Project kick-off: hexacopter for washing façades

Public building authorities want to wash schools, hospitals and housing blocks without scaffolding or rope workers. They buy by open tender and compare ratings line by line. We need a hose-fed cleaning hexacopter; pump and water stay on the ground. Plan for 250 a year. It is a middle-priced professional machine: price weighs heavily, but a missed rating excludes us.

**Work**
- Façades up to 40 m. Hanging hose and its water weigh 12.2 kg.
- Full thrust at least twice what laden hover needs.
- 19 minutes' hover without the hose, 7 with hose and full tank.
- A failed battery must still allow a powered descent.
- Hold 3 m from the wall in 8 m/s wind. The pilot must see where the jet lands.

**Water**
- All parts under pressure rated for 310 bar, the rinsing pressure.
- Washing: 40 L/min from 25 bar at the inlet.
- Carry at least 1.5 L of concentrate, mixed in at about 1:50 for washing and not at all for rinsing, switched in flight.

**Handling**
- At most 20 kg with batteries, without hose and concentrate.
- Packed within 750 x 750 x 700 mm; a nozzle extension may travel separately.
- At most 2.1 m across the turning propellers.
- Set up by hand, without tools.
- Survive a 4 g landing on level ground.

**Surroundings**
- Rain, spray and detergent, 0 to 40 °C.
- Remote identification, as flight rules require.

**Must fit**
- Supply hose with a 3/8 inch quick socket.
- The authorities' G1/4 nozzles; rinsing nozzles have a 1.8 mm bore.
- Chargers for 12-cell, 44.4 V lithium packs.

We mill, turn, route, print, weld and assemble in house. Regular suppliers cover castings, forgings, extrusions, mouldings, rubber, composites, sheet metal, springs, gears, circuit boards and coatings.

**Design reasoning**

**1. The hose sets the thrust**

I aim for 14.8 kg with packs, but size for 17 kg. With 1.9 kg of concentrate and 12.2 kg of hose that makes 31.1 kg, or 305 N: 51 N a rotor. Twice that is 102 N. A 604 mm propeller should give 118 N at 6,200 rpm.

Other loads follow:
- Snagged hose: full thrust less aircraft and concentrate, 6 x 118 - 18.9 x 9.81 = 523 N; I take 520 N.
- Landing: 18.9 kg at 4 g on four feet is 185 N each; I take 190 N.
- Recoil: a 1.8 mm nozzle at 310 bar gives 2 x 31 x 2.54 x 0.8 = 126 N; I take 125 N.

**2. Six long arms in a 750 mm square**

The rotors stand 636 mm from the centre, which leaves 32 mm between neighbouring propellers. From hinge pin to lamp an arm measures 464 mm. Folded flat, it would overrun the 231 mm side of the hexagonal body and meet its neighbours. Bolted-on arms would need tools. So the arms fold down beside the legs. The pin is 474 mm above ground, and the folded pods clear the floor by 9 mm.

**3. Motors under the arms**

Motors above would stand outside the folded arms, open to knocks. Below, they and the blades turn inward. The pod's cover also shelters the motor, and six 14 mm vents drain its open bell.

Drive is direct. Full thrust takes an estimated 3.5 N m, the motor's peak. Torque goes with thrust, so laden hover takes 3.5 x 51 / 118 = 1.5 N m against 1.6 rated. Two sealed 6800 bearings carry the shaft; the lower takes the thrust, and a wave washer preloads the pair.

**4. A hinge whose latch carries no lift**

Lift puts 118 N x 0.421 m = 50 N m on the hinge. The knuckle's shoulder presses on the base's cheeks about 20 mm above the pin, with 2.5 kN. The 6 mm bolt sees 44 MPa in double shear. The latch, a sprung cross pin with a knob at each end, holds only the arm's weight. It slides 7 mm by finger against 3 to 6 N. A disc spring gives about 1.8 N m of friction, which keeps a folded arm in.

The arm is drawn 6061 tube, 28.575 x 0.9. At the knuckle's mouth it carries 118 x 0.371 = 44 N m, or 83 MPa. Carbon tube would be lighter but dearer.

**5. Blades that fold**

Each blade swings on a 6 mm shoulder bolt held above by the yoke and below by a strap. At 6,200 rpm it pulls about 2.4 kN. The root's 145 mm² beside the bush sees 17 MPa. For moulded PA6-GF30 the notch at the bush, fatigue and heat are still to be worked out. An O-ring gives the pivot friction; spin straightens the blade.

**6. A dry bay between two plates**

Two hexagonal plates, 400 mm across flats, stand 40 mm apart. Carbon laminate would save mass, but costs more and conducts beside live terminals. The deck is 2.5 mm phenolic laminate. The belly carries the hose on two posts, so it is 3 mm G10. At 2.5 mm a snag would give an estimated 143 to 263 MPa against about 340, too close when a break drops the hose. At 3 mm the worst is 263 x (2.5 / 3)² = 183 MPa, for about 80 g more, but two pockets leave 1.5 mm, where equal bending gives four times the stress.

Foam rings, 1.5 mm squeezed to 1, seal the moulded rim, and two duckbills drain the bay.

**7. Legs**

Each phenolic leg is 25 x 23 mm and splayed 20 degrees. Landing bends it with 190 x sin 20° x 0.437 m = 28 N m, or 65 MPa against about 100. Square posts between the plates spread this moment over both.

**8. Two packs, each meant to bring it home**

Ideal hover power is 1.05 kW at 17 kg and 2.6 kW laden. At an estimated 48% overall efficiency these become 2.2 and 5.4 kW. Two 10 Ah packs hold 888 Wh; 80% of that gives 19 and 8 minutes. One larger pack would leave nothing after a fault. With the electronics, laden hover draws 123 A, and each pack's path is laid out for peaks of 140 A behind a 150 A fuse.

**9. Concentrate without a pump**

An electric dosing pump would have to push against line pressure. A jet pump lets the water do the work: a 4.2 mm orifice feeds a 6 mm mixing tube. Behind a wide washing nozzle it draws; behind a narrow one a check valve stays shut. A solenoid valve switches dosing in flight.

The water path is stainless. The lance, 13.5 x 8.9 mm pipe, sees 79 MPa of hoop stress at 310 bar. It unplugs at a quick coupler. A folded bridge takes the hose's tether, so that a snag does not pull on the valve.

The lance ends in a 1/4 inch quick socket. Each nozzle stays screwed into its own plug, rated for 350 bar, and pushes in by hand; without the plug it would take a spanner to change. A holder with several nozzles could swivel to within 10 mm of the blades, and a struck blade could bring the aircraft down. A lone nozzle stays over 50 mm clear. The two rinsing nozzles are to travel in the box on their own plugs, with two spare plugs for nozzles that the authorities have; none of these is in the model yet.

**10. Seeing the wall, and the wiring**

A radar measures the distance to the wall, a camera looks along the jet, and two antennas on opposite arms give position and heading. A beacon identifies the aircraft.

Power and signal leads run inside each arm, over a roller at the hinge. Waves in the tube give 23 mm of slack for the 18 mm that folding draws. Belly units plug into sealed M8 sockets. Dosing tube is 6 x 4 mm.

**Making, at 250 a year**

- Plates, hatch, tray: routed laminate, without tooling.
- Pod covers and trays, 1,500 each: die-cast A380, drafted, with cooling fins.
- Hinge bases and knuckles: 6061 extrusions, milled where they fit.
- Rim corners, lenses, blades: injection moulded.
- Tank: rotomoulded HDPE.
- Motor hubs, bells, shafts, leg sockets, water fittings: turned.
- Latch shoes and hub straps: laser-cut. Hose bridge, tank band and stay: laser-cut and folded.
- Clips, collars, radar bracket, camera housing: printed.
- Gaskets: die-cut foam.
- Bought: motor sets, controllers, packs, radar, camera, radios, valves, couplers, nozzles, bearings and fasteners.

**Assembly and service**

1. Build motors, pods and arms on the bench; draw the leads through.
2. Fit sockets, posts, gasket, hinge bases and rim to the belly plate.
3. Add radios, power board, fuses and flight controller.
4. Bolt on the arms and plug them in.
5. Close the deck; add hatch, legs and radar.
6. Pressure-test the spray module, then hang it; add lance and tank.
7. Check each motor's direction on a bench supply; fit and balance the propellers.
8. Strap the packs on and plug them in last.

The hatch opens only with the packs off. A main fuse needs the deck off.

**Check against the brief**

- 40 m, with 12.2 kg of hose: to be tested.
- Thrust twice laden hover: missed by estimate. The rotors could give 2.3 times by torque, but each pack is held to 140 A. Power grows with thrust to the power 1.5, so (280 / 123)^(2/3) = 1.7 times is left; twice would need 174 A a pack, or 2 x 174 / 6 = 58 A an arm, just over a motor's peak of 2,500 W / 44.4 V = 56 A. Everything from plug to power board, shunts included, must be sized for at least 174 A and the limit raised to match; the motors must be proved at 58 A or give way to stronger ones. The added weight must not cost the 19 minutes, which have little in hand.
- 19 and 7 minutes: 19 and 8 by estimate; to be tested. Above 2.24 kW unladen, 2% more than estimated, mass must come down.
- Descent on one pack: 123 A against a peak rating of 140, which a pack below 39 V would pass; its sag is to be worked out, then the descent tested.
- 3 m in 8 m/s wind, view of the jet: to be tested.
- 310 bar: the injector's waist, 14.5 x 10.5 mm, sees 99 MPa of hoop stress, more than the lance, against about 205 yield; the whole path is to be pressure-tested.
- 40 L/min from 25 bar, 1:50, none when rinsing: to be tested.
- Concentrate: met, 1.9 L against 1.5.
- 20 kg: met at about 17 kg, though over my 14.8 kg aim. Cast pods and the stainless water path are the main causes.
- Packed: met, about 650 x 540 x 610 mm, lance off, within 750 x 750 x 700.
- Across propellers: met, 1.87 m against 2.1.
- Set-up without tools: met for arms, packs, hose, lance and washing nozzle; the other nozzles' quick plugs are still to be modelled.
- 4 g landing: to be tested.
- Rain, detergent, temperature: to be tested.
- Remote identification: fitted; approval to be tested.
- Hose, nozzles, chargers: met with a 3/8 inch plug, G1/4 thread and 12-cell, 44.4 V packs.
- Price: not costed.

Weak spots, all open:
- Motor torque in laden hover has only 6% in hand, by estimate; it must be measured with the propeller, and stronger motors fitted if it exceeds 1.6 N m.
- The belly plate's snag margin, 340 / 183 = 1.9, rests on an estimate without the pockets. Their stress must be worked out, and they must go if it nears 340 MPa. A break would drop the hose on people below, so the plate must pass a pull test before release.
- At 40 L/min and 1:50 the tank lasts 2.4 minutes; the buyer must say if that will do.
- The nozzle, 640 mm ahead of the centre, lies below the 32 mm gap between two propellers that reach 853 mm ahead, so their wash may bend the jet. If trials show it, the lance must grow by over 213 mm.

Open points, not yet in the model that follows:
- Supply path and motors hold up its release, because a missed rating shuts us out of tenders.
- The two rinsing nozzles and four quick plugs are to be added.

design.py (build123d, millimetres) builds the pieces and their assembly, and ends with product, the parts list, where each made piece names the folder of its shop programs. Its other words: bodies: what moves as one, the first standing still; joins: how the copies of a body hold; joints: a tree, each at 0 in the pose drawn; stops: copies that meet at the end of a range; springs: their two ends; cables: drawn only; order: each copy with the way it comes from, and how far; show: about six seconds of the product at work; slack: loose by nature, but captive; yearly: how many are made in a year; spec: the ratings, loads, sizes and flows of such a product; drives: what moves each axis; tools: tool points with their payload; balances: it walks, flies, swims or balances. Part 1 of 4:

FILE: design.py
"""Hose-fed washing hexacopter: six folding arms, inverted motors, two packs on the deck, lance and dosing tank below."""
import functools
import math

from build123d import *


BOTTOM, TOP = (Align.CENTER, Align.CENTER, Align.MIN), (Align.CENTER, Align.CENTER, Align.MAX)
UP, DOWN, SIDES, AXIS = (0, 0, 1), (0, 0, -1), (1, -1), [(0, 0)]
G14, G38, G_PITCH, SMA = 13.157, 16.662, 1.337, 6.35  # ISO 228 pipe threads G1/4 and G3/8, 19 threads an inch; SMA is 1/4-36
PITCH = {3: 0.5, 4: 0.7, 5: 0.8, 6: 1, 8: 1.25, G14: G_PITCH, G38: G_PITCH, SMA: 0.706}
TAP_DRILL = {3: 2.5, 4: 3.3, 5: 4.2, 8: 6.8, G14: 11.8}
CLEAR_M3, CLEAR_M4, CLEAR_M6, PILOT = 3.4, 4.5, 6.4, 2.3  # PILOT takes a 2.9 tapping screw

FLATS, CORNER_R, PLATE_T, BELLY_T, BAY_H, BELLY_Z = 400, 12, 2.5, 3, 40, 465.5  # the belly is thicker, as it carries the hose
FLOOR_Z = BELLY_Z + BELLY_T
ROOF_Z = FLOOR_Z + BAY_H
DECK_Z = ROOF_Z + PLATE_T
ARM_COUNT, ARM_STEP = 6, 60
RIM_WALL, RIM_INSET, RIM_DRAFT, RIM_BOSS_D = 2.4, 0.5, 0.6, 6.4
RECESS_R, RECESS_HALF, PANEL_T, PANEL_GAP = 176, 55, 2, 0.15
RIM_END_SCREW, RIM_TIP_SCREW = (194.7, 59.8), 224
PANEL_SCREW_Y, RIM_FLANGE_Y, RIM_FLANGE_T = 35, 29, 2.6
SEAL_T, SEAL_GAP, SEAL_W, RIM_LAND_D = 1.5, 1, 3.2, 4.8  # a foam ring against each plate and under the hatch, squeezed to the gap
RIM_H = BAY_H - 2 * SEAL_GAP
SPACERS = [(sx * 100, sy * 30) for sx in SIDES for sy in SIDES]  # under the packs
HATCH_OPENING, HATCH_SIZE, HATCH_NUT_D = (148, 68, 8), (172, 92, 1.5), 5  # the packs lie over it, so it opens only with them off
HATCH_SCREWS = [(sx * x, y) for sx in SIDES for x, y in ((27, 41.5), (27, -41.5), (80, 40), (80, -40), (81.5, 0))]
BAY_DRAINS, BAY_DRAIN_D = [(0, s * 205) for s in SIDES], 6
BELLY_POCKETS, POCKET_R, POCKET_DEPTH = [(-83, (150, 80)), (67, (100, 55))], 12, 1.5  # y and size; they lighten the bay's floor where nothing stands on it

# Arm fold. Radii are from the aircraft's centre, heights from the floor of the bay
DIHEDRAL, FOLD, PIVOT_R, PIVOT_H, PIVOT_DROP, PIN_D = 5, 95, 213, 5.5, 12, 6
BASE_FROM, BASE_HALF, CHEEK_T, CHANNEL_HALF, NOSE_FROM, NOSE_R = 146.5, 18, 2.5, 11, 205, 8
BOSS_RADII, BOSS_Y, BOSS_W, DOWEL_D, DOWEL_L = (150, 170, 190), 14.5, 7, 3, 8
BASE_SCREWS = [(x, s * BOSS_Y) for x in BOSS_RADII for s in SIDES]
BASE_DOWELS = BASE_SCREWS[2:4]  # below, dowels take the place of the middle screws and aim the arm
BELLY_BASE_SCREWS = [p for p in BASE_SCREWS if p not in BASE_DOWELS]
WEB_FROM, WEB_TO, WAY_D, WAY_H = 172.5, 176.5, 18, 11.5  # the way passes an XT60 plug before its split bush goes in
NOTCH_TO, NOTCH_H, NOTCH_R = 165, 20, 6.5
LATCH_R, LATCH_H, LATCH_TRAVEL, LATCH_D, LATCH_SLOT, WAIST_D, WAIST_W = 192, 24.5, 7, 6, 6.25, 4.6, 6.4
KNOB_D, KNOB_L, STUD_L, LATCH_HALF = 8, 10, 7, BASE_HALF + 0.15
SHOE_T, SHOE_BACK, SHOE_FRONT, SHOE_DROP, MARK_W = 1.52, 8, 22, 5, 0.6
SPRING_D, SPRING_WIRE, SPRING_SEAT, SPRING_FREE, SPRING_COILS = 6, 0.5, 174, 21.5, 7
SPRING_L = LATCH_R - WAIST_D / 2 - SPRING_SEAT
BARREL_R, BARREL_TO, STEP_X, STEP_IN, KEEL_HALF, KEEL_Z, SOCKET_FROM, THROAT_D = 17.5, 50, 23, 1, 9, -23, 12, 18
HEEL_HALF, SOLE_FROM, SOLE_FILLET = 16, 203, 2.5  # folded, the knuckle's wide heel stops on the soles of both cheeks
EAR_IN, EAR_OUT, EAR_R, EAR_TOP, TAIL_R, TAIL_H, EAR_HOLE = 6, 10.2, 7.5, 10, 188, 4.5, ((0, 1.5), 9)  # the tails under the latch
SLIT, PINCH_X, PINCH_Z, PINCH_SEAT = 1.6, (28.5, 43), -18, 6
# A disc spring on the hinge bolt presses two fibre washers with 500 N: 1.8 N m of friction keeps a folded arm in
HINGE_SHOULDER, FRICTION_D, DISC_SPRING, DISC_FITTED, ROLLER_D = 35, 14, (12, 5.2, 0.6, 0.95), 0.7, 15

TUBE_D, TUBE_WALL, TUBE_L, MOTOR_X = 28.575, 0.9, 362, 421
TUBE_BORE = TUBE_D - 2 * TUBE_WALL
KEY_D, KEY_L, KEY_HOLE, ROOT_KEY_X, POD_KEY_X = 4, 6, 4.1, 17.5, -61  # a grooved pin in knuckle and pod clocks the tube and keeps it in
BUNG_L, WAVE_FROM, WAVE_HALF, WAVE_H, WAVES = 7, 55, 33, 7.5, 3  # the leads lie in waves, which give 23 mm for the 18 that the fold draws
ANTENNA_X, ANTENNA_H, ANTENNA_D, COAX_HOLE = 274, 73, (32, 28), 10.5  # the hole passes an SMA plug
COLLAR_L, COLLAR_HALF, COLLAR_TOP, COLLAR_GAP = 36, 25, 26, 0.5
COLLAR_SCREWS = [(sx * 11, sy * 21) for sx in SIDES for sy in SIDES]

# Pod, about the motor's axis; z = 0 is the tube's axis
POD_R, POD_MOUTH, POD_STOP, POD_NOSE, POD_HALF, POD_SPLIT, POD_DRAFT = 38, -86, -47, 43, 23.5, 0.6, 2
FIN_PITCH, FIN_T, FIN_DRAFT, FIN_TOP, POD_ROOF, POD_CEILING, LUG_H, LUG_TO, LUG_WEB = 5, 1, 1.5, 17, 11, 9.3, 6.5, -65, 2.6
BAY_R, CUP_R, CLAMP_R, CLAMP_NIP, TRAY_FLOOR, TRAY_UNDER = 35, 36.5, 16.3, 0.03, -14, -16
KEY_PAD_D, KEY_PAD_H, SUMP_R, SUMP_DEPTH, SUMP_DRAIN_D, SUMP_DRAINS = 10.4, 1.1, 21, 0.4, 2.5, (150, 210)
CLAMP_SCREWS = [(x, s * 19) for x in (-80, -70) for s in SIDES]
COVER_SCREWS = [(x, s * y) for x, y in ((-40, 16.5), (36.5, 18)) for s in SIDES]
ESC_SCREWS = [(0, s * 15) for s in SIDES]
LENS_X, LENS_HALF, LENS_Z, LENS_H, LENS_WALL, LENS_RIBS, LAMP_WIRE_Z = 31, 13.5, 4, 11.5, 1.8, (-6.5, 0, 6.5), 6
PHASE_X, PHASE_PLUG, PHASE_PITCH, PHASE_D, LAND_D = 23, (7, 17), 5, 3, 5  # the phase plug mates as the pod is shut; gasket stops

# Motor, 6215 frameless set on two sealed stainless 6800 bearings (10 x 19 x 5)
BEARING_BORE, BEARING_D, BEARING_W, PRELOAD_GAP = 10, 19, 5, 0.6
STATOR_D, STATOR_BORE, STATOR_TOP, STATOR_H, SLOTS, POLES = 62, 36, -20.5, 15, 24, 28
STATOR_END = STATOR_TOP - STATOR_H
HUB_TOP, HUB_PILOT, HUB_FLANGE, HUB_BORE, HUB_POCKET_R, HUB_POCKET_D, HUB_POCKETS = -11, 22, 37.6, 16.5, 13.8, 6, 12  # the pilot stands 3 above the tray's floor, out of any water
BEARINGS_Z = (HUB_TOP - BEARING_W, STATOR_END)
BELL_D, BELL_BORE, BELL_TOP, BELL_LEDGE, BELL_FLOOR, BELL_UNDER = 72, 69.6, -17, -36.5, -40, -42
BELL_BOSS_D, BELL_BOSS_Z, SHAFT_SEAT, SHAFT_HEAD, SHAFT_HEAD_H = 32, -47, 12, 15, 2
SHAFT_TOP, SHAFT_BORE, SHAFT_HOLLOW, SEAT_FIT, JOURNAL_D = HUB_TOP + 3.2, 5, (8, 10), 0.01, 10.004
VENT_D, VENT_R, VENTS = 14, 24.5, 6

# Propeller, 604 across and 224 in pitch. Blades are paired by their moments, and each rotor is balanced whole by spot-drilling its bell
BOLT_X, BOLT_D, BOLT_SHOULDER, YOKE_T, YOKE_R, YOKE_MID_R, COLUMN_D, STRAP_T, STRAP_WAIST = 22.5, 6, 16, 4, 11, 16, 14, 2.66, 14
ROOT_D, ROOT_T, ROOT_PLAY, BUSH_D, SHIM_T, SHIM_D = 30, 8, 0.3, 10, 0.5, 20
# Round-bottomed flutes core the root to a mouldable wall. They run with the stress, and leave 145 mm2 beside the bush
FLUTE_R, FLUTE_FROM, FLUTE_W, FLUTE_WEB, FLUTE_TO = 10, 33, 2.2, 4.6, 12
RING_R, RING_CORD, RING_GLAND, RING_GROOVE = 7, 2, 1.6, 2.6  # an O-ring in the yoke, squeezed by a fifth, gives the blade its friction
BLADE_Z = BELL_BOSS_Z - YOKE_T - ROOT_PLAY - SHIM_T - ROOT_T / 2
STRAP_Z = BLADE_Z - ROOT_T / 2 - SHIM_T - STRAP_T
# from the bolt, leading edge, trailing edge, thickness, blade angle
BLADE_ROWS = [(2, 14, -14, 6.4, 0), (12, 13.5, -14, 6.4, 0), (25, 16, -20, 5.4, 10), (40, 18, -30.5, 4.6, 18), (58, 18.5, -35, 4.4, 21), (82, 18.5, -34.5, 4.2, 19),
              (115, 18, -32, 3.8, 15), (160, 16.5, -27, 3.2, 11), (205, 14.5, -21, 2.7, 9), (245, 12.5, -15, 2.2, 7.5), (282, 10.5, -9.5, 1.8, 7)]
# the raised tongue on the root: from the bolt, width, thickness, lift, angle
TONGUE = [(7, 16, 4, 1.4, 0), (15, 16, 4, 1.5, 2), (25, 15, 4, 1.8, 9), (35, 11, 3.6, 1.8, 16), (45, 4, 2.4, 0.6, 19)]
TONGUE_DIMPLES = [(19, 0), (25, 3), (25, -3)]
BLADE_L, BLADE_TIP_R, BLADE_LAND, BLADE_SECTIONS = 279.5, 12.5, 1, 29
HUB_ANGLES = (93, 93, 97, 90, 97, 91)
BLADE_SWINGS = ((0, 0), (0, 0), (0, 0), (-2, 3), (-11, 11), (-11, 10))

# Legs
LEG_AT, LEG_SPLAY, LEG_D, LEG_BORE, LEG_L = (142, 99), 20, 25, 23, 471
SOCKET_D, SOCKET_HEAD, SOCKET_SLEEVE, SOCKET_L, SOCKET_SEAT, SOCKET_BORE = 37.5, 11, 28.5, 55, 13, 18
SOCKET_SCREWS = [(sx * 9.5, sy * 9.5) for sx in SIDES for sy in SIDES]
LEG_POST_W, LEG_POST_WALL, LEG_POST_R = 25.4, 1.5, 2  # between the plates, it turns the leg's moment into a push and a pull along them
FOOT_D, FOOT_L, FOOT_SOLE, FOOT_EDGE = 34, 40, 7.5, 7

# Deck
PACK_SIZE, PACK_X, PAD_SIZE, PAD_Y = (150, 217, 80), 86, (100, 45, 5), 72
PACK_Z = DECK_Z + PAD_SIZE[2]
STRAP_Y, STRAP_W, WEBBING, STRAP_SLOT = 61, 25, 2, (3.6, 29)
CLIP_SIZE, CLIP_SCREW, CLIP_X = (13, 54, 12), 21, 168  # screwed from below on its centre line, the heads inside the rim's flange and gasket
STOP_SIZE, STOP_SCREW, STOP_Y = (28, 7.5, 13), 8, 112.9
TROUGH_DEPTH, TROUGH_WALL, TROUGH_FLOOR = 3.9, 2, 1.15
RADAR_AT, RADAR_TILT, RADAR_SIZE, RADAR_EARS = (0, -222, 571), 15, (88, 68, 19), [(sx * 48.5, sy * 25) for sx in SIDES for sy in SIDES]
BRACKET_HALF, BRACKET_T, BRACKET_FOOT, BRACKET_BACK, BRACKET_WINDOW, BRACKET_RELIEF = 55, 7, 6.5, -188, (72, 44), 7
PLUG_SECTION, PLUG_BOOT, PLUG_BAND, PLUG_NOSE, PACK_LEAD_D = (15, 25), 20, 12, 20, 13
# A fixed inlet stands behind each pack. Plugged in, a lead stays within 250 of the centre, 90 short of the blades
SUPPLY_MOUTH, SUPPLY_INLET, SUPPLY_SPIGOT, SUPPLY_SPIGOT_D, SUPPLY_SCREWS = (58, 133), (22, 32, 56), 37, 18, (24, 51)  # from the mouth
PLUG_SWINGS = [((286, 41, 543), (0, 0.17, 1), 270, 40), ((-195, 85, 480), (1, 0, -1), 180, 79)]

# Spray module
PAYLOAD_Z, PAYLOAD_T, LANCE_Z, INLET_Y = 378, 2.5, 397, -15
PAYLOAD_EDGE = [(40, -287), (49, -275), (49, -218), (68, -181), (96, -114), (96, -6)]
PAYLOAD_EAR = [(110, 6), (110, 32), (86, 32), (78, 10)]  # braces the tank's post
PAYLOAD_POSTS = [(s * x, y) for x, y in ((56, -184), (70, -8)) for s in SIDES]
DRAIN_D, PAYLOAD_DRAINS = 44, [(0, -88), (56, -58), (56, -112)]
TIE_HOLES = [(s * 58, -162) for s in SIDES]
POST_D, TANK_POST_D, POST_THREAD = 9.525, 11.112, 12
WATER_VALVE, VALVE_FRONT, COIL_D, COIL_H, SEAT_Z, SEAT_D, POPPET_LIFT = (30, 52, 32), 30, 32, 40, 14.5, 8, 4
WATER_SCREWS = [(s * 11, INLET_Y + y) for y in (-22, 16) for s in SIDES]
BRIDGE_T, BRIDGE_BEND, BRIDGE_HALF, BRIDGE_Y, BRIDGE_TONGUE, BRIDGE_DEPTHS, EYE_D, INLET_HOLE = 2.28, 2.5, 78, (-16, 13), (19, -43), (12, 20, 34), 9, 28
PORT_L, WATER_D = 12, 9
# Parallel threads seal on a face: outside, inside and thickness of each ring
PORT_SEAL, DOSE_SEAL, COUPLER_SEAL, FERRULE_SEAL, TIP_SEAL = (23.8, 16.8, 2), (9, 5.1, 1), (14.6, 9, 2), (18, 13.3, 1.5), (11.2, 7, 1.5)
INJECTOR_AF, INJECTOR_HEX, INJECTOR_L, INJECTOR_PORT, ORIFICE_SEAT, ORIFICE_D = 22.225, 18, 114, 9.5, -5, 4.2
MIXER_FROM, MIXER_TO, MIXER_D, DIFFUSER_D, CHECK_THREAD, INJECTOR_WAIST = 12, 42, 6, 10.5, 6, (14.5, 24, 54)
INJECTOR_Y = INLET_Y - VALVE_FRONT - PORT_SEAL[2]
SADDLE_Y, SADDLE_SCREW = -136, 15
COUPLER_Y, COUPLER_L = -151, 66
LANCE_D, LANCE_BORE, LANCE_L, SLEEVE_D = 13.5, 8.9, 305, 16.5  # DN 8 pipe
LANCE_Y = COUPLER_Y - COUPLER_L - PORT_SEAL[2]
SPIGOT_HEX, SPIGOT_L, SLEEVE_FROM, WELD_BEVEL, FERRULE_NECK = 8, 20, 13, 1.5, 8  # both welds lie under the sleeve
FERRULE_D, FERRULE_L, TIP_COUPLER_L = 18.5, 40.5, 38
FERRULE_Y = LANCE_Y - LANCE_L
TIP_PLUG_Y = FERRULE_Y - FERRULE_L - FERRULE_SEAL[2] - TIP_COUPLER_L
TIP_PLUG_L, TIP_THREAD = 19, 9
WASH_BORE, METER_D = 6.4, 1.5
CAMERA_BOX, CAMERA_Y, CAMERA_X, CAMERA_Z, BOX_WALL = (94, 52, 40), -259, -12, 355, 2
CAMERA_EAR, CAMERA_HANGER = (CAMERA_X, -225), (-3, -257)
CAMERA_SCREWS = [*[(s * 37, CAMERA_Y - 20) for s in SIDES], (28, CAMERA_HANGER[1]), (CAMERA_X, -236), CAMERA_EAR]
VALVE_AT, VALVE_SCREW, DOSE_HOLE = (-70, -58), 9, (-70, -102)
DOSE_TUBE_D = 6  # 6 x 4 tube, pushed over the barbs
TANK_SIZE, TANK_FRONT, TANK_Z, TANK_R, TANK_WALL, TANK_PLAY = (210, 104, 104), 26, 214, 16, 2.5, 1  # the play takes a tank that is 1% large
TANK_Y = TANK_FRONT + TANK_SIZE[1] / 2
NECK_D, NECK_CREST, NECK_H, NECK_LEAD, NECK_BORE, OUTLET_D = 34.9, 37.4, 19, 4.23, 25, 10  # SPI 38-400 bottle neck
BAND_Z, BAND_W, BAND_T, BAND_GROOVE, BAND_BEND, BAND_SCREW, BAND_END = 291, 20, 1.21, 1.6, 1.5, 114, 121  # band and stay
STAY_Z, STAY_T, STAY_BEND, STAY_SCREW, STAY_END, SHELF_X, SHELF_W, SHELF_L = 254, 1.9, 2, 128, 138, 70, 24, 45
HANGER_TOP, HANGER_H, HANGER_T, HANGER_LUG_T, HANGER_FLANGE, TANK_POST_X = 305, 20, 11, 9, 2, 98
FOAM_SIZE, FOAM_Z, FOAM_SEAT = (150, 15, 8), 292, 3.5  # squeezed by a third, it presses the tank into its band
HANGER_BACK = TANK_FRONT - TANK_PLAY
TANK_POSTS = [(s * TANK_POST_X, HANGER_BACK - HANGER_T / 2) for s in SIDES]

# Two whips for the radio and a stub for the beacon hang under the belly, clear of plates and packs
WHIPS, WHIP_L, WHIP_LEAN, STUB_AT, STUB_L = [(s * 182, 85) for s in SIDES], 100, 12, (150, -48), 26

BOARD_D, BOARD_T, BOARD_LIFT, TRAY_LIFT, TRAY_SIZE, DAMPER_H = 144, 1.6, 5, 13, (88, 72, 1.5), 3
BOARD_Z = FLOOR_Z + BOARD_LIFT
BOARD_TOP = BOARD_Z + BOARD_T
BOARD_SCREWS = [(sx * 30, sy * 30) for sx in SIDES for sy in SIDES]
CONTROLLER_SIZE, DAMPERS = (84, 44, 13), [(sx * 33, sy * 14) for sx in SIDES for sy in SIDES]
CONTROLLER_Z = BOARD_TOP + TRAY_LIFT + TRAY_SIZE[2] + DAMPER_H
POWER_R, PIN_R, XT60_PITCH, SIGNAL_R = 52, 54, 7.2, 64
PACK_INLETS, TERMINAL_R, TERMINAL_Y, TERMINAL_SIZE, TERMINAL_DRILL, LUG_T, LUG_L = {30: 1, 150: -1}, 63, 9, (13, 13, 13.4), 1.5, 1.5, 22  # bearing: hand
TERMINAL_PINS = [(2.54 * i, 2.54 * j) for i in range(-2, 3) for j in range(-2, 3)]
FUSE_PITCH, FUSE_T, FUSE_POST_AF, GUARD_T, GUARD_H, GUARD_FORKS = 30, 1, 13, 2, 29, ((74, 82), (108, 115))  # a MIDI bolt-down fuse
FUSE_POST_H = BOARD_LIFT + BOARD_T + TERMINAL_SIZE[2]
SIGNAL_SOCKETS = {"water": 77, "receiver": 90, "backup": 103, "data": 201, "radio": 219, "valve": 257, "camera": 270, "radar": 283, "beacon": 321, "supply": 339}
MODULE_SIZE, MODULE_SCREW = (30, 46, 14), 17
MODULES = {"receiver": (168, 90), "radio": (128, 213), "beacon": (128, 327)}  # radius, bearing
BELLY_SOCKETS, BELLY_THREAD, BELLY_PLUG_L, BULKHEAD_H = {"water": (22, 104), "valve": (-24, -135), "camera": (0, -135), "radar": (22, -172)}, 8, 30, 7  # sealed M8 sockets
SUPPLY_D, SUPPLY_HALF, UNIT_LEAD_D, RADAR_LEAD_D, POWER_D, SIGNAL_D = 6.5, 3.8, 4.5, 5, 4, 2.5
POWER_WAYS, SIGNAL_WAY, COAX_WAY = [(s * 2.5, -1.5) for s in SIDES], (1.8, 2.5), (-1.8, 2.5)  # each lead's place in an arm's bundle


def polar(r, angle):
    return r * math.cos(math.radians(angle)), r * math.sin(math.radians(angle))


def turned(point, angle):
    (x, y), (c, s) = point, polar(1, angle)
    return x * c - y * s, x * s + y * c


def all_round(points):
    return [turned(p, ARM_STEP * k) for k in range(ARM_COUNT) for p in points]


def both_sides(half, axis=1):
    """A closed outline from its half; axis is the coordinate that changes sign."""
    return [*half, *[tuple(-v if i == axis else v for i, v in enumerate(p)) for p in reversed(half)]]


def outline(points, plane=Plane.XY):
    """A sketch through corners (u, v) or (u, v, radius)."""
    if sum(a[0] * b[1] - b[0] * a[1] for a, b in zip(points, [*points[1:], points[0]])) < 0:
        points = points[::-1]
    with BuildSketch(plane) as sketch:
        with BuildLine():
            Polyline([p[:2] for p in points], close=True)
        make_face()
        for u, v, radius in (p for p in points if len(p) == 3):
            fillet(sketch.vertices().sort_by_distance((u, v, 0))[0], radius)
    return sketch.sketch


def rounded_rectangle(length, width, radius):
    return outline([(sx * length / 2, sy * width / 2, radius) for sx, sy in ((1, 1), (-1, 1), (-1, -1), (1, -1))])


def spin(section):
    """Revolves corners (r, z) about z."""
    revolve(outline(section, Plane.XZ), Axis.Z)


def drafted(sketch, height, angle, mode=Mode.ADD):
    """Extrudes a level sketch upward with draft."""
    with BuildPart(mode=Mode.PRIVATE) as prism:
        extrude(sketch, height, dir=UP)
        draft([f for f in prism.faces() if abs(f.normal_at().Z) < 0.5], Plane.XY.offset(sketch.center().Z), angle)
    add(prism.part, mode=mode)


def hole(at, along, d, depth):
    return {"at": tuple(at), "along": tuple(along), "d": d, "depth": depth}


def blind(at, along, d, depth, angle=140):
    """A hole that ends in the drill's point."""
    return {**hole(at, along, d, depth), "point": d / 2 * math.tan(math.radians(90 - angle / 2))}


def tapped(at, along, size, depth, through=False):
    return {**hole(at, along, TAP_DRILL[size], depth + (0 if through else 3 * PITCH[size])), "tap": size, "tap_depth": depth, "through": through}


def drill(holes):
    """Cuts plain and tapped holes; threads are drawn at their major diameter."""
    for h in holes:
        with Locations(Plane(h["at"], z_dir=h["along"])):
            Cylinder(h["d"] / 2, h["depth"], align=BOTTOM, mode=Mode.SUBTRACT)
            if "point" in h:
                with Locations((0, 0, h["depth"])):
                    Cone(h["d"] / 2, 0, h["point"], align=BOTTOM, mode=Mode.SUBTRACT)
            if "tap" in h:
                Cylinder(h["tap"] / 2, h["tap_depth"], align=BOTTOM, mode=Mode.SUBTRACT)


def sheet_bend(centre, radius, thickness, start, x0, x1):
    """A quarter turn of sheet about an axis along x, from the angle start in the plane (y, z)."""
    with BuildSketch(Plane.YZ.offset(x0)) as quarter:
        with Locations(centre):
            Circle(radius + thickness)
            Circle(radius, mode=Mode.SUBTRACT)
            Rectangle(radius + thickness, radius + thickness, rotation=start, align=(Align.MIN, Align.MIN), mode=Mode.INTERSECT)
    extrude(quarter.sketch, x1 - x0, dir=(1, 0, 0))


def flat_plate(sketch, thickness, holes):
    with BuildPart() as plate:
        extrude(sketch, thickness, dir=UP)
        with BuildSketch():
            for (x, y), d in holes:
                with Locations((x, y)):
                    Circle(d / 2)
        extrude(amount=thickness, mode=Mode.SUBTRACT)
    return plate.part


def sized(points, d):
    return [(p, d) for p in points]


def sleeve(outside, inside, length, start=0):
    with BuildPart() as part:
        spin([(inside / 2, start), (outside / 2, start), (outside / 2, start + length), (inside / 2, start + length)])
    return part.part


# Places
STATIONS = [Rot(0, 0, ARM_STEP * k) for k in range(ARM_COUNT)]
BASES = [s * Pos(0, 0, FLOOR_Z) for s in STATIONS]
ARMS = [b * Pos(PIVOT_R, 0, PIVOT_H) * Rot(0, -DIHEDRAL, 0) * Pos(0, 0, PIVOT_DROP) for b in BASES]
PODS = [a * Pos(MOTOR_X, 0, 0) for a in ARMS]
ROTORS = [p * Rot(0, 0, angle) for p, angle in zip(PODS, HUB_ANGLES)]
BOLTS = [[r * Rot(0, 0, 180 * i) * Pos(BOLT_X, 0, 0) for i in (0, 1)] for r in ROTORS]
BLADES = [[b * Rot(0, 0, swing) * Pos(0, 0, BLADE_Z) for b, swing in zip(pair, swings)] for pair, swings in zip(BOLTS, BLADE_SWINGS)]
ANTENNA_ARMS = (0, 3)
COLLARS = [ARMS[k] * Pos(ANTENNA_X, 0, 0) for k in ANTENNA_ARMS]
UPRIGHT = Pos(0, 0, COLLAR_TOP) * Rot(0, DIHEDRAL, 0)
LEG_TOPS = [Pos(sx * LEG_AT[0], sy * LEG_AT[1], BELLY_Z) * Rot(0, 0, math.degrees(math.atan2(sy, sx))) for sx in SIDES for sy in SIDES]
LEGS = [top * Rot(0, -LEG_SPLAY, 0) for top in LEG_TOPS]
RADAR = Pos(RADAR_AT) * Rot(90 - RADAR_TILT, 0, 0)
MODULE_PLACES = {name: Rot(0, 0, angle) * Pos(r, 0, FLOOR_Z) for name, (r, angle) in MODULES.items()}
ALONG_X, FLIP = Rot(0, 90, 0), Rot(180, 0, 0)


def on_lance(y):
    """z of the piece points forward along the lance."""
    return Pos(0, y, LANCE_Z) * Rot(90, 0, 0)


def spot(place, x=0, y=0, z=0):
    return [round(v, 3) for v in (place * Pos(x, y, z)).position]


def way(place, x, y, z):
    return [round(v, 5) for v in ((place * Pos(x, y, z)).position - place.position).normalized()]


RIM_BOSSES = [turned((RIM_END_SCREW[0], RIM_END_SCREW[1]), -ARM_STEP / 2), turned((RIM_END_SCREW[0], -RIM_END_SCREW[1]), ARM_STEP / 2), (RIM_TIP_SCREW, 0)]
RIM_SCREWS = all_round([turned(p, ARM_STEP / 2) for p in RIM_BOSSES])
BRACKET_SCREWS = [p for p in RIM_SCREWS if p[1] < BRACKET_BACK and 1 < abs(p[0]) < BRACKET_HALF]
LEG_SCREWS = [spot(top, x, y)[:2] for top in LEG_TOPS for x, y in SOCKET_SCREWS]
MODULE_SCREWS = [spot(place, 0, s * MODULE_SCREW)[:2] for place in MODULE_PLACES.values() for s in SIDES]
CLIPS = [Rot(0, 0, a) * Pos(CLIP_X, s * STRAP_Y, DECK_Z) for a in (0, 180) for s in SIDES]
STOPS = [Pos(sx * PACK_X, sy * STOP_Y, DECK_Z) for sx in SIDES for sy in SIDES]
DECK_FITTINGS = [spot(c, 0, s * CLIP_SCREW)[:2] for c in CLIPS for s in SIDES] + [spot(c, s * STOP_SCREW)[:2] for c in STOPS for s in SIDES]
STRAP_SLOTS = [(sx * PACK_X + s * (PACK_SIZE[0] + WEBBING) / 2, sy * STRAP_Y) for sx in SIDES for s in SIDES for sy in SIDES]
HUB_SCREWS = [polar(14.5, 45 + 90 * k) for k in range(4)]
YOKE_SCREWS = [polar(12, a) for a in (60, 120, 240, 300)]
VALVE_SCREWS = [(VALVE_AT[0] + s * VALVE_SCREW, VALVE_AT[1]) for s in SIDES]
SADDLE_SCREWS = [(s * SADDLE_SCREW, SADDLE_Y) for s in SIDES]
# z of an inlet points the way its plug goes in
INLETS = [Location(Plane((s * SUPPLY_MOUTH[0], SUPPLY_MOUTH[1], DECK_Z + SUPPLY_INLET[1] / 2), x_dir=(0, -s, 0), z_dir=(-s, 0, 0))) for s in SIDES]
INLET_SPIGOTS = [spot(inlet, z=SUPPLY_SPIGOT)[:2] for inlet in INLETS]
INLET_SCREWS = [spot(inlet, z=z)[:2] for inlet in INLETS for z in SUPPLY_SCREWS]
# Plus, then minus, of each pack. A fuse leads from each plus to a post, which takes the lug
TERMINALS = [Rot(0, 0, bearing) * Pos(TERMINAL_R, -s * hand * TERMINAL_Y, BOARD_TOP) for bearing, hand in PACK_INLETS.items() for s in SIDES]
FUSES = [t * Pos(0, 0, TERMINAL_SIZE[2]) for t in TERMINALS[0::2]]
FUSE_POSTS = [spot(fuse, FUSE_PITCH)[:2] for fuse in FUSES]
LUGS = [lug for fuse, minus in zip(FUSES, TERMINALS[1::2]) for lug in (fuse * Pos(FUSE_PITCH, 0, FUSE_T), minus * Pos(0, 0, TERMINAL_SIZE[2]))]


# ---------------------------------------------------------------- body

def hexagon():
    return outline([(*polar(FLATS / math.sqrt(3), ARM_STEP * (k + 0.5)), CORNER_R) for k in range(ARM_COUNT)])


FRAME_HOLES = sized(RIM_SCREWS + SPACERS + LEG_SCREWS, CLEAR_M3)
TOP_HOLES = (FRAME_HOLES + sized(all_round(BASE_SCREWS) + DECK_FITTINGS + INLET_SCREWS, CLEAR_M3) + sized(HATCH_SCREWS, HATCH_NUT_D)
             + sized(INLET_SPIGOTS, SUPPLY_SPIGOT_D + 0.4))
DOWEL_HOLES = sized(all_round(BASE_DOWELS), DOWEL_D + 0.03)
BOTTOM_HOLES = (FRAME_HOLES + sized(all_round(BELLY_BASE_SCREWS) + BOARD_SCREWS + MODULE_SCREWS, CLEAR_M3) + sized(PAYLOAD_POSTS + TANK_POSTS, CLEAR_M4)
                + sized(FUSE_POSTS + WHIPS + [STUB_AT], CLEAR_M6) + sized(BELLY_SOCKETS.values(), BELLY_THREAD + 0.2) + sized(BAY_DRAINS, BAY_DRAIN_D))


def make_top_plate():
    with BuildPart() as plate:
        add(flat_plate(hexagon(), PLATE_T, TOP_HOLES))
        with BuildSketch():
            RectangleRounded(*HATCH_OPENING)
            with Locations(STRAP_SLOTS):
                SlotOverall(STRAP_SLOT[1], STRAP_SLOT[0], rotation=90)
        extrude(amount=PLATE_T, mode=Mode.SUBTRACT)
    return plate.part


def belly_pockets():
    return [Pos(0, y, BELLY_T) * rounded_rectangle(*size, POCKET_R) for y, size in BELLY_POCKETS]


def make_bottom_plate():
    with BuildPart() as plate:
        add(flat_plate(hexagon(), BELLY_T, BOTTOM_HOLES + DOWEL_HOLES))
        for pocket in belly_pockets():
            extrude(pocket, POCKET_DEPTH, dir=DOWN, mode=Mode.SUBTRACT)
    return plate.part


HATCH_HOLES = sized(HATCH_SCREWS, CLEAR_M3)


def hatch_outline():
    return rounded_rectangle(*HATCH_SIZE[:2], 6)


def make_hatch():
    return flat_plate(hatch_outline(), HATCH_SIZE[2], HATCH_HOLES)


def hatch_gasket_outline():
    length, width, radius = HATCH_OPENING
    with BuildSketch() as ring:
        RectangleRounded(length + 2 * SEAL_W, width + 2 * SEAL_W, radius + SEAL_W)
        RectangleRounded(length, width, radius, mode=Mode.SUBTRACT)
    return ring.sketch


def make_hatch_gasket():
    with BuildPart() as gasket:
        extrude(hatch_gasket_outline(), SEAL_T, dir=UP)
    return gasket.part


def bay_edge(inset):
    """The bay's plan: along the rim, into each recess, and across panels and hinge base."""
    out, back, half = FLATS / 2 - RIM_INSET - inset, RECESS_R - inset, RECESS_HALF + inset
    tip = (*polar(out * 2 / math.sqrt(3), ARM_STEP / 2), CORNER_R - inset)
    corners = [(out, -half, 4.5 - inset), (back, -half, 1), (back, half, 1), (out, half, 4.5 - inset), tip]
    return outline([(*turned(c[:2], ARM_STEP * k), c[2]) for k in range(ARM_COUNT) for c in corners])


BAY_GASKET_HOLES = sized(RIM_SCREWS, RIM_LAND_D + 0.2)  # on the rim's lands, which set the squeeze


def bay_gasket_outline():
    with BuildSketch() as inside:
        add(bay_edge(SEAL_W + 0.2))
        with Locations(RIM_SCREWS):
            Circle(RIM_LAND_D / 2 + 2.5, mode=Mode.SUBTRACT)
    with BuildSketch() as ring:
        add(bay_edge(0))
        add(inside.sketch, mode=Mode.SUBTRACT)
    return ring.sketch


def make_bay_gasket():
    return flat_plate(bay_gasket_outline(), SEAL_T, BAY_GASKET_HOLES)


def rim_wall():
    """The plan of the wall round one corner, which points along x."""
    out, back = FLATS / 2 - RIM_INSET, RECESS_R - PANEL_T - 3
    inside, tip = out - RIM_WALL, 2 / math.sqrt(3)
    side = lambda corners: [(*turned(c[:2], -ARM_STEP / 2), *c[2:]) for c in corners]
    outer = side([(back, RECESS_HALF), (out, RECESS_HALF, 4)])
    inner = side([(inside, RECESS_HALF + RIM_WALL, 1.6), (back, RECESS_HALF + RIM_WALL)])
    other = lambda corners: [(c[0], -c[1], *c[2:]) for c in reversed(corners)]
    return outline([*outer, (out * tip, 0, CORNER_R), *other(outer), *other(inner), (inside * tip, 0, CORNER_R - RIM_WALL), *inner])


RIM_PANEL_HOLES = [hole((*turned((RECESS_R - PANEL_T, s * PANEL_SCREW_Y), -s * ARM_STEP / 2), 0), (*polar(-1, -s * ARM_STEP / 2), 0), CLEAR_M3, RIM_FLANGE_T) for s in SIDES]


@functools.cache
def rim_moulding():
    """The rim corner as it leaves the mould, parted at half height."""
    with BuildPart() as rim:
        drafted(rim_wall(), RIM_H / 2, RIM_DRAFT)
        with Locations(RIM_BOSSES):
            Cone(RIM_BOSS_D / 2 + 0.3, RIM_BOSS_D / 2, RIM_H / 2, align=BOTTOM)
            Cylinder(RIM_LAND_D / 2, BAY_H / 2, align=BOTTOM)
        for s in SIDES:  # flanges for the root panels
            face, back = RECESS_R - PANEL_T, RECESS_R - PANEL_T - RIM_FLANGE_T
            corners = [(back, RIM_FLANGE_Y), (face, RIM_FLANGE_Y), (face, RECESS_HALF + 1), (back, RECESS_HALF + 1)]
            drafted(outline([turned((x, s * y), -s * ARM_STEP / 2) for x, y in corners]), RIM_H / 2, RIM_DRAFT)
        with Locations(RIM_BOSSES):
            Cone(PILOT / 2 - 0.15, PILOT / 2 + 0.05, BAY_H / 2, align=BOTTOM, mode=Mode.SUBTRACT)
        mirror(about=Plane.XY)
    return rim.part


def make_rim_corner():
    with BuildPart() as rim:
        add(rim_moulding())
        drill(RIM_PANEL_HOLES)
    return rim.part


PANEL_SIZE = (RECESS_HALF - BASE_HALF - 2 * PANEL_GAP, RIM_H)  # bedded in sealant on the flange and against the cheek
PANEL_Y = (RECESS_HALF + BASE_HALF) / 2
PANEL_HOLES = [((PANEL_SCREW_Y - PANEL_Y, 0), CLEAR_M3)]


def panel_outline():
    return rounded_rectangle(*PANEL_SIZE, 0.8)


def make_root_panel():
    return flat_plate(panel_outline(), PANEL_T, PANEL_HOLES)


# ---------------------------------------------------------------- arm fold

DOWEL_IN = DOWEL_L - BELLY_T
BASE_HOLES = ([tapped((x, y, z), along, 3, 6.5) for points, z, along in ((BELLY_BASE_SCREWS, 0, UP), (BASE_SCREWS, BAY_H, DOWN)) for x, y in points]
              + [hole((WEB_TO, 0, WAY_H), (-1, 0, 0), WAY_D, WEB_TO - WEB_FROM)])
DOWEL_SEATS = [{**blind((x, y, 0), UP, DOWEL_D - 0.02, DOWEL_IN + 1.5, 118), "reamed": True} for x, y in BASE_DOWELS]
SPRING_POCKET = hole((WEB_TO, 0, LATCH_H), (-1, 0, 0), SPRING_D + 0.4, WEB_TO - SPRING_SEAT)
MARK_R, MARK_SPAN = LATCH_R + SHOE_FRONT + MARK_W / 2, (LATCH_H - SHOE_DROP, LATCH_H + SHOE_DROP)  # a shoe's tip meets this tick only when the latch is home


def base_section(stock=0):
    """The extruded H: two thin cheeks with bosses and thick noses, and a web. stock is milled off the faces that set the hinge's widths."""
    nose, wall, out = PIVOT_R + NOSE_R + 1, BASE_HALF - CHEEK_T, BASE_HALF + stock
    boss = lambda x: [(x - BOSS_W / 2, wall, 1), (x - BOSS_W / 2, CHANNEL_HALF, 3), (x + BOSS_W / 2, CHANNEL_HALF, 3), (x + BOSS_W / 2, wall, 1)]
    rear, middle, front = (boss(x)[::-1] for x in BOSS_RADII)
    return outline(both_sides([(WEB_FROM, CHANNEL_HALF, 0.5), *middle[2:], *rear[:3], (BASE_FROM, out), (nose, out), (nose, CHANNEL_HALF - stock),
                               (NOSE_FROM + stock, CHANNEL_HALF - stock), (NOSE_FROM + CHANNEL_HALF - wall, wall, 2), *front, (WEB_TO, wall, 2)]))


def cheek_outline(plane=Plane.XY):
    """The knuckle's shoulder bears on the front edge in flight, and on the bottom edge when folded."""
    front = lambda up: tuple(a + b for a, b in zip((PIVOT_R, PIVOT_H), turned((NOSE_R, up), DIHEDRAL)))
    under, high, low = PIVOT_H - NOSE_R, (BAY_H + NOTCH_H) / 2, (BAY_H - NOTCH_H) / 2
    corner = front(-NOSE_R * math.tan(math.radians(FOLD / 2)))
    return outline([(BASE_FROM, 0), (FLATS / 2 + 2, 0, SOLE_FILLET), (SOLE_FROM, under), (corner[0], under, NOSE_R), (*front(27), 3), (FLATS / 2 + 6, BAY_H), (BASE_FROM, BAY_H),
                    (BASE_FROM, high), (NOTCH_TO, high, NOTCH_R), (NOTCH_TO, low, NOTCH_R), (BASE_FROM, low)], plane)


def make_hinge_base():
    with BuildPart() as base:
        extrude(cheek_outline(Plane.XZ), BASE_HALF, both=True)
        extrude(base_section(), 2 * BAY_H, both=True, mode=Mode.INTERSECT)
        with BuildSketch(Plane.XZ):
            with Locations((LATCH_R - LATCH_TRAVEL / 2, LATCH_H)):
                SlotCenterToCenter(LATCH_TRAVEL + LATCH_D - LATCH_SLOT + 0.1, LATCH_SLOT)
            with Locations((PIVOT_R, PIVOT_H)):
                Circle(PIN_D / 2)
            with Locations([((WEB_FROM + WEB_TO) / 2, h) for h in (0, BAY_H)]):  # the bay's gaskets cross here
                Rectangle(WEB_TO - WEB_FROM, 2 * SEAL_GAP)
        extrude(amount=BASE_HALF, both=True, mode=Mode.SUBTRACT)
        for s in SIDES:
            vee = [(MARK_R - MARK_W / 2, s * BASE_HALF), (MARK_R, s * (BASE_HALF - MARK_W / 2)), (MARK_R + MARK_W / 2, s * BASE_HALF)]
            extrude(outline(vee, Plane.XY.offset(MARK_SPAN[0])), 2 * SHOE_DROP, dir=UP, mode=Mode.SUBTRACT)
        drill(BASE_HOLES + DOWEL_SEATS + [SPRING_POCKET])
    return base.part


def knuckle_section(plane=Plane.XY, foot=HEEL_HALF, inset=0):
    """The extruded barrel with its heel, or the clamp with its keel."""
    radius, half, low = BARREL_R - inset, foot - inset, KEEL_Z + inset
    touch = polar(radius, math.degrees(math.atan2(low, half) + math.acos(radius / math.hypot(half, low))))
    with BuildSketch(plane) as section:
        with BuildLine():
            Polyline(touch, (half, low), (-half, low), (-touch[0], touch[1]))
            ThreePointArc(touch, (0, radius), (-touch[0], touch[1]))
        make_face()
        fillet(section.vertices().group_by(Axis.Y)[0], 1.5)
        Circle(THROAT_D / 2, mode=Mode.SUBTRACT)
    return section.sketch

def from_base(r, h):
    """A point of the hinge base, as the open arm sees it."""
    x, z = turned((r - PIVOT_R, h - PIVOT_H), -DIHEDRAL)
    return x, z - PIVOT_DROP


def ear_outline(plane=Plane.XY):
    """The eye on the pin, and the tail under the latch with its ramp."""
    ledge, low = LATCH_H - LATCH_D / 2 - 0.05, -PIVOT_DROP - EAR_R
    return outline([(NOSE_R, low), (-EAR_R, low, EAR_R), (-EAR_R, -7, 6), from_base(TAIL_R, ledge - TAIL_H), from_base(TAIL_R, ledge),
                    (*from_base(LATCH_R + 6, ledge), 6), (-6, EAR_TOP), (NOSE_R, EAR_TOP)], plane)


PINCH_HOLES = [h for x in PINCH_X for h in (hole((x, BARREL_R, PINCH_Z), (0, -1, 0), 6.4, BARREL_R - PINCH_SEAT), hole((x, PINCH_SEAT, PINCH_Z), (0, -1, 0), CLEAR_M3, PINCH_SEAT),
                                            tapped((x, 0, PINCH_Z), (0, -1, 0), 3, BARREL_R, through=True))]


ROOT_KEY = {**hole((ROOT_KEY_X, BARREL_R, 0), (0, -1, 0), KEY_D, BARREL_R - THROAT_D / 2 - 2), "reamed": True}


def make_knuckle():
    (x, z), d = EAR_HOLE
    with BuildPart() as knuckle:
        extrude(knuckle_section(Plane.YZ.offset(NOSE_R)), STEP_X - NOSE_R, dir=(1, 0, 0))
        extrude(knuckle_section(Plane.YZ.offset(STEP_X), KEEL_HALF, STEP_IN), BARREL_TO - STEP_X, dir=(1, 0, 0))
        for s in SIDES:
            extrude(ear_outline(Plane.XZ.offset(-s * EAR_IN)), EAR_OUT - EAR_IN, dir=(0, s, 0))
        drill([hole((BARREL_TO, 0, 0), (-1, 0, 0), TUBE_D + 0.05, BARREL_TO - SOCKET_FROM), hole((NOSE_R, 0, 0), (-1, 0, 0), THROAT_D, 0.5),
               hole((0, EAR_OUT, -PIVOT_DROP), (0, -1, 0), PIN_D, 2 * EAR_OUT), hole((x, EAR_OUT, z), (0, -1, 0), d, 2 * EAR_OUT), ROOT_KEY, *PINCH_HOLES])
        with Locations((BARREL_TO, 0, 0)):
            Box(2 * BARREL_TO, SLIT, -KEEL_Z, align=TOP, mode=Mode.SUBTRACT)
        with Locations(Plane((BARREL_TO, 0, 0), z_dir=(-1, 0, 0))):
            Cone(TUBE_D / 2 + 0.5, TUBE_D / 2 - 0.5, 1, align=BOTTOM, mode=Mode.SUBTRACT)
    return knuckle.part


def groove(d, start, width):
    revolve(outline([(d / 2, start), (d, start), (d, start + width), (d / 2, start + width)], Plane.XZ), Axis.Z, mode=Mode.SUBTRACT)


def solid_of(profile):
    return [(0, profile[0][1]), *profile, (0, profile[-1][1])]


LATCH_END = [(LATCH_D / 2, LATCH_HALF), (2, LATCH_HALF), (2, LATCH_HALF + STUD_L - 0.5), (1.5, LATCH_HALF + STUD_L)]
LATCH_RELIEF = (3, LATCH_HALF, 1.3)


def make_latch_pin():
    with BuildPart() as pin:
        spin(solid_of([(LATCH_D / 2, 0), *LATCH_END]))
        groove(*LATCH_RELIEF)
        groove(WAIST_D, 0, WAIST_W / 2)  # seats the spring
        mirror(about=Plane.XY)
    return pin.part


KNOB_PROFILE = [(KNOB_D / 2 - 0.3, 0), (KNOB_D / 2, 0.3), (KNOB_D / 2, KNOB_L - 0.8), (KNOB_D / 2 - 0.8, KNOB_L)]
KNOB_THREAD = tapped((0, 0, 0), UP, 4, STUD_L - 0.5)


def make_latch_knob():
    with BuildPart() as knob:
        spin(solid_of(KNOB_PROFILE))
        drill([KNOB_THREAD])
    return knob.part


SHOE_HOLES = sized(AXIS, 4.1)


def shoe_outline():
    """Slides along the cheek, so that a push on one knob can't cock the pin; its top edge runs under the deck and keeps it level."""
    top = BAY_H - LATCH_H - 0.3
    return outline([(-SHOE_BACK, -SHOE_DROP, 2), (SHOE_FRONT, -SHOE_DROP, 1), (SHOE_FRONT, SHOE_DROP, 1), (SHOE_BACK, top, 2), (-SHOE_BACK, top, 2)])


def make_latch_shoe():
    return flat_plate(shoe_outline(), SHOE_T, SHOE_HOLES)


def make_latch_spring():
    return sleeve(SPRING_D, SPRING_D - 2 * SPRING_WIRE, SPRING_L)


# ---------------------------------------------------------------- arm and pod

# z runs along the tube, and -x is up
KEY_HOLES = [hole((0, TUBE_D / 2, ROOT_KEY_X - SOCKET_FROM), (0, -1, 0), KEY_HOLE, 3), hole((-TUBE_D / 2, 0, MOTOR_X + POD_KEY_X - SOCKET_FROM), (1, 0, 0), KEY_HOLE, 3)]
COAX_HOLES = [hole((-TUBE_D / 2, 0, ANTENNA_X - SOCKET_FROM), (1, 0, 0), COAX_HOLE, 4)]


def make_arm_tube():
    with BuildPart() as tube:
        add(sleeve(TUBE_D, TUBE_BORE, TUBE_L))
        drill(KEY_HOLES)
    return tube.part


def make_antenna_tube():
    with BuildPart() as tube:
        add(make_arm_tube())
        drill(COAX_HOLES)
    return tube.part


def pod_plan(z=0):
    neck, nose = polar(POD_R, 128), math.sqrt(POD_R ** 2 - POD_HALF ** 2)
    with BuildSketch(Plane.XY.offset(z)) as plan:
        with BuildLine():
            FilletPolyline((POD_MOUTH, 0), (POD_MOUTH, POD_HALF), (-38, POD_HALF), neck, radius=(2, 25))
            RadiusArc(neck, (nose, POD_HALF), POD_R)
            FilletPolyline((nose, POD_HALF), (POD_NOSE, POD_HALF), (POD_NOSE, 0), radius=4)
            mirror(about=Plane.XZ)
        make_face()
    return plan.sketch


def pod_bay(z=0):
    """The room under the cover, with the cable way to the tube."""
    front, neck = 27.5, polar(BAY_R, 130)
    corner = (front, math.sqrt(BAY_R ** 2 - front ** 2))
    with BuildSketch(Plane.XY.offset(z)) as plan:
        with BuildLine():
            FilletPolyline((POD_STOP + 3, 0), (POD_STOP + 3, 12), (-35.5, 12), (-35.5, 20), neck, radius=1.5)
            RadiusArc(neck, corner, BAY_R)
            Line(corner, (front, 0))
            mirror(about=Plane.XZ)
        make_face()
    return plan.sketch


def along_x(half, start, end, mode=Mode.ADD):
    """A prism along x from half of its section (y, z)."""
    return extrude(outline(both_sides(half, 0), Plane.YZ.offset(start)), end - start, dir=(1, 0, 0), mode=mode)


def fin(x, top, thick=FIN_T):
    """One drafted fin across the pod, from the split to its top."""
    root = thick / 2 + abs(top) * math.tan(math.radians(FIN_DRAFT))
    extrude(outline([(x - root, 0), (x + root, 0), (x + thick / 2, top), (x - thick / 2, top)], Plane.XZ), POD_R + 2, both=True)


def barrel(radius, start, end, mode=Mode.ADD):
    with Locations(Plane((start, 0, 0), z_dir=(1, 0, 0))):
        Cylinder(radius, end - start, align=BOTTOM, mode=mode)


SOCKET_FINS = [x for x in range(POD_MOUTH + 1, POD_STOP, FIN_PITCH) if x not in dict(CLAMP_SCREWS)]
COVER_FINS = range(-45, 26, FIN_PITCH)


@functools.cache
def socket_fins():
    """The clamp's lugs, and the fins that brace them."""
    with BuildPart() as fins:
        for x in SOCKET_FINS:
            fin(x, FIN_TOP)
        along_x([(POD_HALF + 1, 0), (POD_HALF + 1, 9), (18, 12)], POD_MOUTH - 1, POD_STOP, Mode.INTERSECT)
        along_x([(POD_HALF + 1, 0), (POD_HALF + 1, LUG_H)], POD_MOUTH - 1, LUG_TO)
        along_x([(POD_HALF + 1, 0), (POD_HALF + 1, LUG_WEB)], LUG_TO, COVER_FINS[0])
    return fins.part


@functools.cache
def cover_skin():
    with BuildPart() as fins:
        for x in COVER_FINS:
            fin(x, FIN_TOP + 1)
        fin(LENS_X - 1, FIN_TOP + 1, 2.4)
        along_x([(POD_R + 1, 0), (POD_R + 1, 8), (24, FIN_TOP - 2), (14, FIN_TOP)], POD_MOUTH, POD_NOSE, Mode.INTERSECT)
        with Locations([(x, y, POD_ROOF - 1) for x, y in ESC_SCREWS + COVER_SCREWS[:2]]):
            Wedge(5, 10, 7.4, 0, -0.4, 5, 7.8, rotation=(90, 0, 0), align=(Align.CENTER, Align.MIN, Align.CENTER), mode=Mode.SUBTRACT)
    with BuildPart() as cover:
        along_x([(POD_R + 1, 0), (POD_R + 1, 3.5), (21.5, POD_ROOF)], COVER_FINS[0], POD_NOSE + 1)
        barrel(CLAMP_R, POD_MOUTH - 1, COVER_FINS[0])
        add([fins.part, socket_fins()])
        along_x([(1.1, 0), (0.6, FIN_TOP + 0.4)], COVER_FINS[0], LENS_X - 1)  # spine
        with Locations((POD_KEY_X, 0, POD_ROOF)):  # a ring round the seat of the pin's head
            Cone(KEY_PAD_D / 2 + 1.5, KEY_PAD_D / 2 + 1.2, CLAMP_R + KEY_PAD_H - POD_ROOF, align=BOTTOM)
        with Locations((POD_KEY_X, 0, CLAMP_R + 0.1)):
            Cone(KEY_PAD_D / 2 - 0.1, KEY_PAD_D / 2, KEY_PAD_H, align=BOTTOM, mode=Mode.SUBTRACT)
        drafted(pod_plan(POD_SPLIT), 20, POD_DRAFT, Mode.INTERSECT)
        seat = lambda z, lean: outline(both_sides([(LENS_X - lean, LENS_HALF + lean), (POD_NOSE + 5, LENS_HALF + lean)]), Plane.XY.offset(z))
        loft([seat(LENS_Z, 0), seat(LENS_Z + 15, 0.5)], ruled=True, mode=Mode.SUBTRACT)
    return cover.part


def tube_seat():
    """Half of the clamp's bore, which nips the tube, and the cable way behind the tube's stop."""
    radius = TUBE_D / 2 - CLAMP_NIP
    section = [(POD_MOUTH - 2, 0), (POD_STOP + radius * math.tan(math.radians(POD_DRAFT)), 0), (POD_STOP, radius), (POD_MOUTH - 2, radius)]
    revolve(outline(section), Axis.X, mode=Mode.SUBTRACT)
    barrel(7.5, POD_STOP - 1, POD_STOP + 6, Mode.SUBTRACT)


def nose_pocket(depth):
    """Cores out the solid nose from the split."""
    drafted(outline(both_sides([(BAY_R + 1.6, 13), (POD_NOSE - 2.4, 13)])), depth, 3, Mode.SUBTRACT)


@functools.cache
def cover_casting():
    with BuildPart() as room:
        drafted(pod_bay(), POD_CEILING + 1, 3)
        along_x([(POD_R, 0), (POD_R, 2.2), (21, POD_CEILING)], POD_MOUTH, POD_NOSE, Mode.INTERSECT)
    with BuildPart() as cover:
        add(cover_skin())
        add(room.part, mode=Mode.SUBTRACT)
        drafted(outline(both_sides([(LENS_X - 5, 13), (BAY_R, 13)])), LENS_Z - 1.6, 3, Mode.SUBTRACT)  # under the lamp
        nose_pocket(LENS_Z - 1.6)
        tube_seat()
        with Locations(COVER_SCREWS + CLAMP_SCREWS):
            Cone(CLEAR_M3 / 2 + 0.3, CLEAR_M3 / 2 - 0.05, POD_ROOF + 1, align=BOTTOM, mode=Mode.SUBTRACT)
    return cover.part


POD_KEY = {**hole((POD_KEY_X, 0, CLAMP_R + 0.1), DOWN, KEY_D, 4), "reamed": True}
COVER_HOLES = [hole((x, y, POD_ROOF), DOWN, CLEAR_M3, POD_ROOF - POD_CEILING) for x, y in ESC_SCREWS] + [hole((LENS_X + 0.5, 0, LAMP_WIRE_Z), (-1, 0, 0), 2.5, 5), POD_KEY]


def make_pod_cover():
    with BuildPart() as cover:
        add(cover_casting())
        drill(COVER_HOLES)
    return cover.part


@functools.cache
def tray_skin():
    """Like the casting, this lies open side down."""
    with BuildPart() as tray:
        along_x([(POD_R + 1, 0), (POD_R + 1, LUG_H)], COVER_FINS[0], POD_NOSE + 1)
        Cone(CUP_R + 0.3, CUP_R - 0.3, -TRAY_UNDER, align=BOTTOM)
        revolve(outline([(POD_MOUTH - 1, 0), (POD_STOP + 3.1, 0), (POD_STOP + 2.5, CLAMP_R), (POD_MOUTH - 1, CLAMP_R)]), Axis.X)
        along_x([(13.5, 0), (13, 12.5)], POD_STOP, -30)
        add(socket_fins())
        drafted(pod_plan(POD_SPLIT), 20, POD_DRAFT, Mode.INTERSECT)
    return tray.part


SUMP_Z = SUMP_DEPTH - TRAY_FLOOR


@functools.cache
def tray_casting():
    with BuildPart() as tray:
        add(tray_skin())
        cup = [(0, 0), (BAY_R, 0), (BAY_R - 0.8, SUMP_Z, 1.5), (SUMP_R + 1, SUMP_Z), (SUMP_R, -TRAY_FLOOR), (0, -TRAY_FLOOR)]
        revolve(outline(cup, Plane.XZ), Axis.Z, mode=Mode.SUBTRACT)
        drafted(outline(both_sides([(POD_STOP + 3, 11.6), (-25, 11.6)])), 10.7, 3, Mode.SUBTRACT)
        nose_pocket(LUG_H - 1.7)
        drafted(Pos(PHASE_X, 0, -TRAY_FLOOR - 0.5) * rounded_rectangle(*(v + 0.5 for v in PHASE_PLUG), 2.2), 3, 3, Mode.SUBTRACT)
        tube_seat()
        with Locations([(x, y, -POD_SPLIT) for x, y in COVER_SCREWS[2:]]):  # the cover seats on these at the nose, and on the tube behind
            Cone(LAND_D / 2, LAND_D / 2 + 0.1, 2 * POD_SPLIT, align=BOTTOM)
    return tray.part


FLOOR_T = TRAY_FLOOR - TRAY_UNDER
TRAY_HOLES = ([tapped((x, y, z), UP, 3, LUG_H - z, through=True) for points, z in ((CLAMP_SCREWS + COVER_SCREWS[:2], POD_SPLIT), (COVER_SCREWS[2:], -POD_SPLIT)) for x, y in points]
              + [hole((x, y, -TRAY_FLOOR), UP, CLEAR_M3, FLOOR_T) for x, y in HUB_SCREWS]
              + [hole((*polar(CUP_R, a), SUMP_Z - SUMP_DRAIN_D / 2 - 0.1), (*polar(-1, a), 0), SUMP_DRAIN_D, 4) for a in SUMP_DRAINS]  # on the low side
              + [{**hole((0, 0, -TRAY_FLOOR), UP, HUB_PILOT, FLOOR_T), "reamed": True}])


def make_pod_tray():
    with BuildPart() as tray:
        add(tray_casting())
        drill(TRAY_HOLES)
    return tray.part


# Foam, squeezed by a third. Its two legs run along the clamp and lie against the tube
GASKET_T, GASKET_HOLES = 1.8, sized(COVER_SCREWS[2:], LAND_D + 0.3) + sized(COVER_SCREWS[:2] + CLAMP_SCREWS, CLEAR_M3)


def gasket_outline():
    with BuildSketch() as gasket:
        add(pod_plan())
        add(pod_bay(), mode=Mode.SUBTRACT)
        with Locations((POD_STOP, 0)):
            Rectangle(60, TUBE_D - 0.2, align=(Align.MAX, Align.CENTER), mode=Mode.SUBTRACT)
            Rectangle(12, 24, mode=Mode.SUBTRACT)
    return gasket.sketch


def make_pod_gasket():
    return flat_plate(gasket_outline(), GASKET_T, GASKET_HOLES)


def lens_block(inset, back):
    front, half = POD_NOSE + 0.5 - inset, LENS_HALF - 0.15 - inset
    with BuildPart() as block:
        drafted(outline(both_sides([(back, half), (front, half)])), LENS_H - inset, POD_DRAFT)
        fillet(block.edges().filter_by(Axis.Y).group_by(Axis.Z)[-1].sort_by(Axis.X)[-1], 6 - inset)
        fillet([e for e in block.edges() if abs(e.center().Y) > half - 1 and e.center().Z > 1 and e.center().X > back + 0.5], 2.6 - inset)
    return block.part


def lens_skin():
    with BuildPart() as skin:
        add(lens_block(0, LENS_X + 0.15))
        for y in LENS_RIBS:
            extrude(outline([(y - 0.9, LENS_H - 0.2), (y + 0.9, LENS_H - 0.2), (y + 0.4, LENS_H + 0.4), (y - 0.4, LENS_H + 0.4)], Plane.YZ.offset(LENS_X + 1)), 6, dir=(1, 0, 0))
    return skin.part


def make_lens():
    with BuildPart() as lens:
        add(lens_skin())
        add(lens_block(LENS_WALL, LENS_X - 2), mode=Mode.SUBTRACT)
    return lens.part
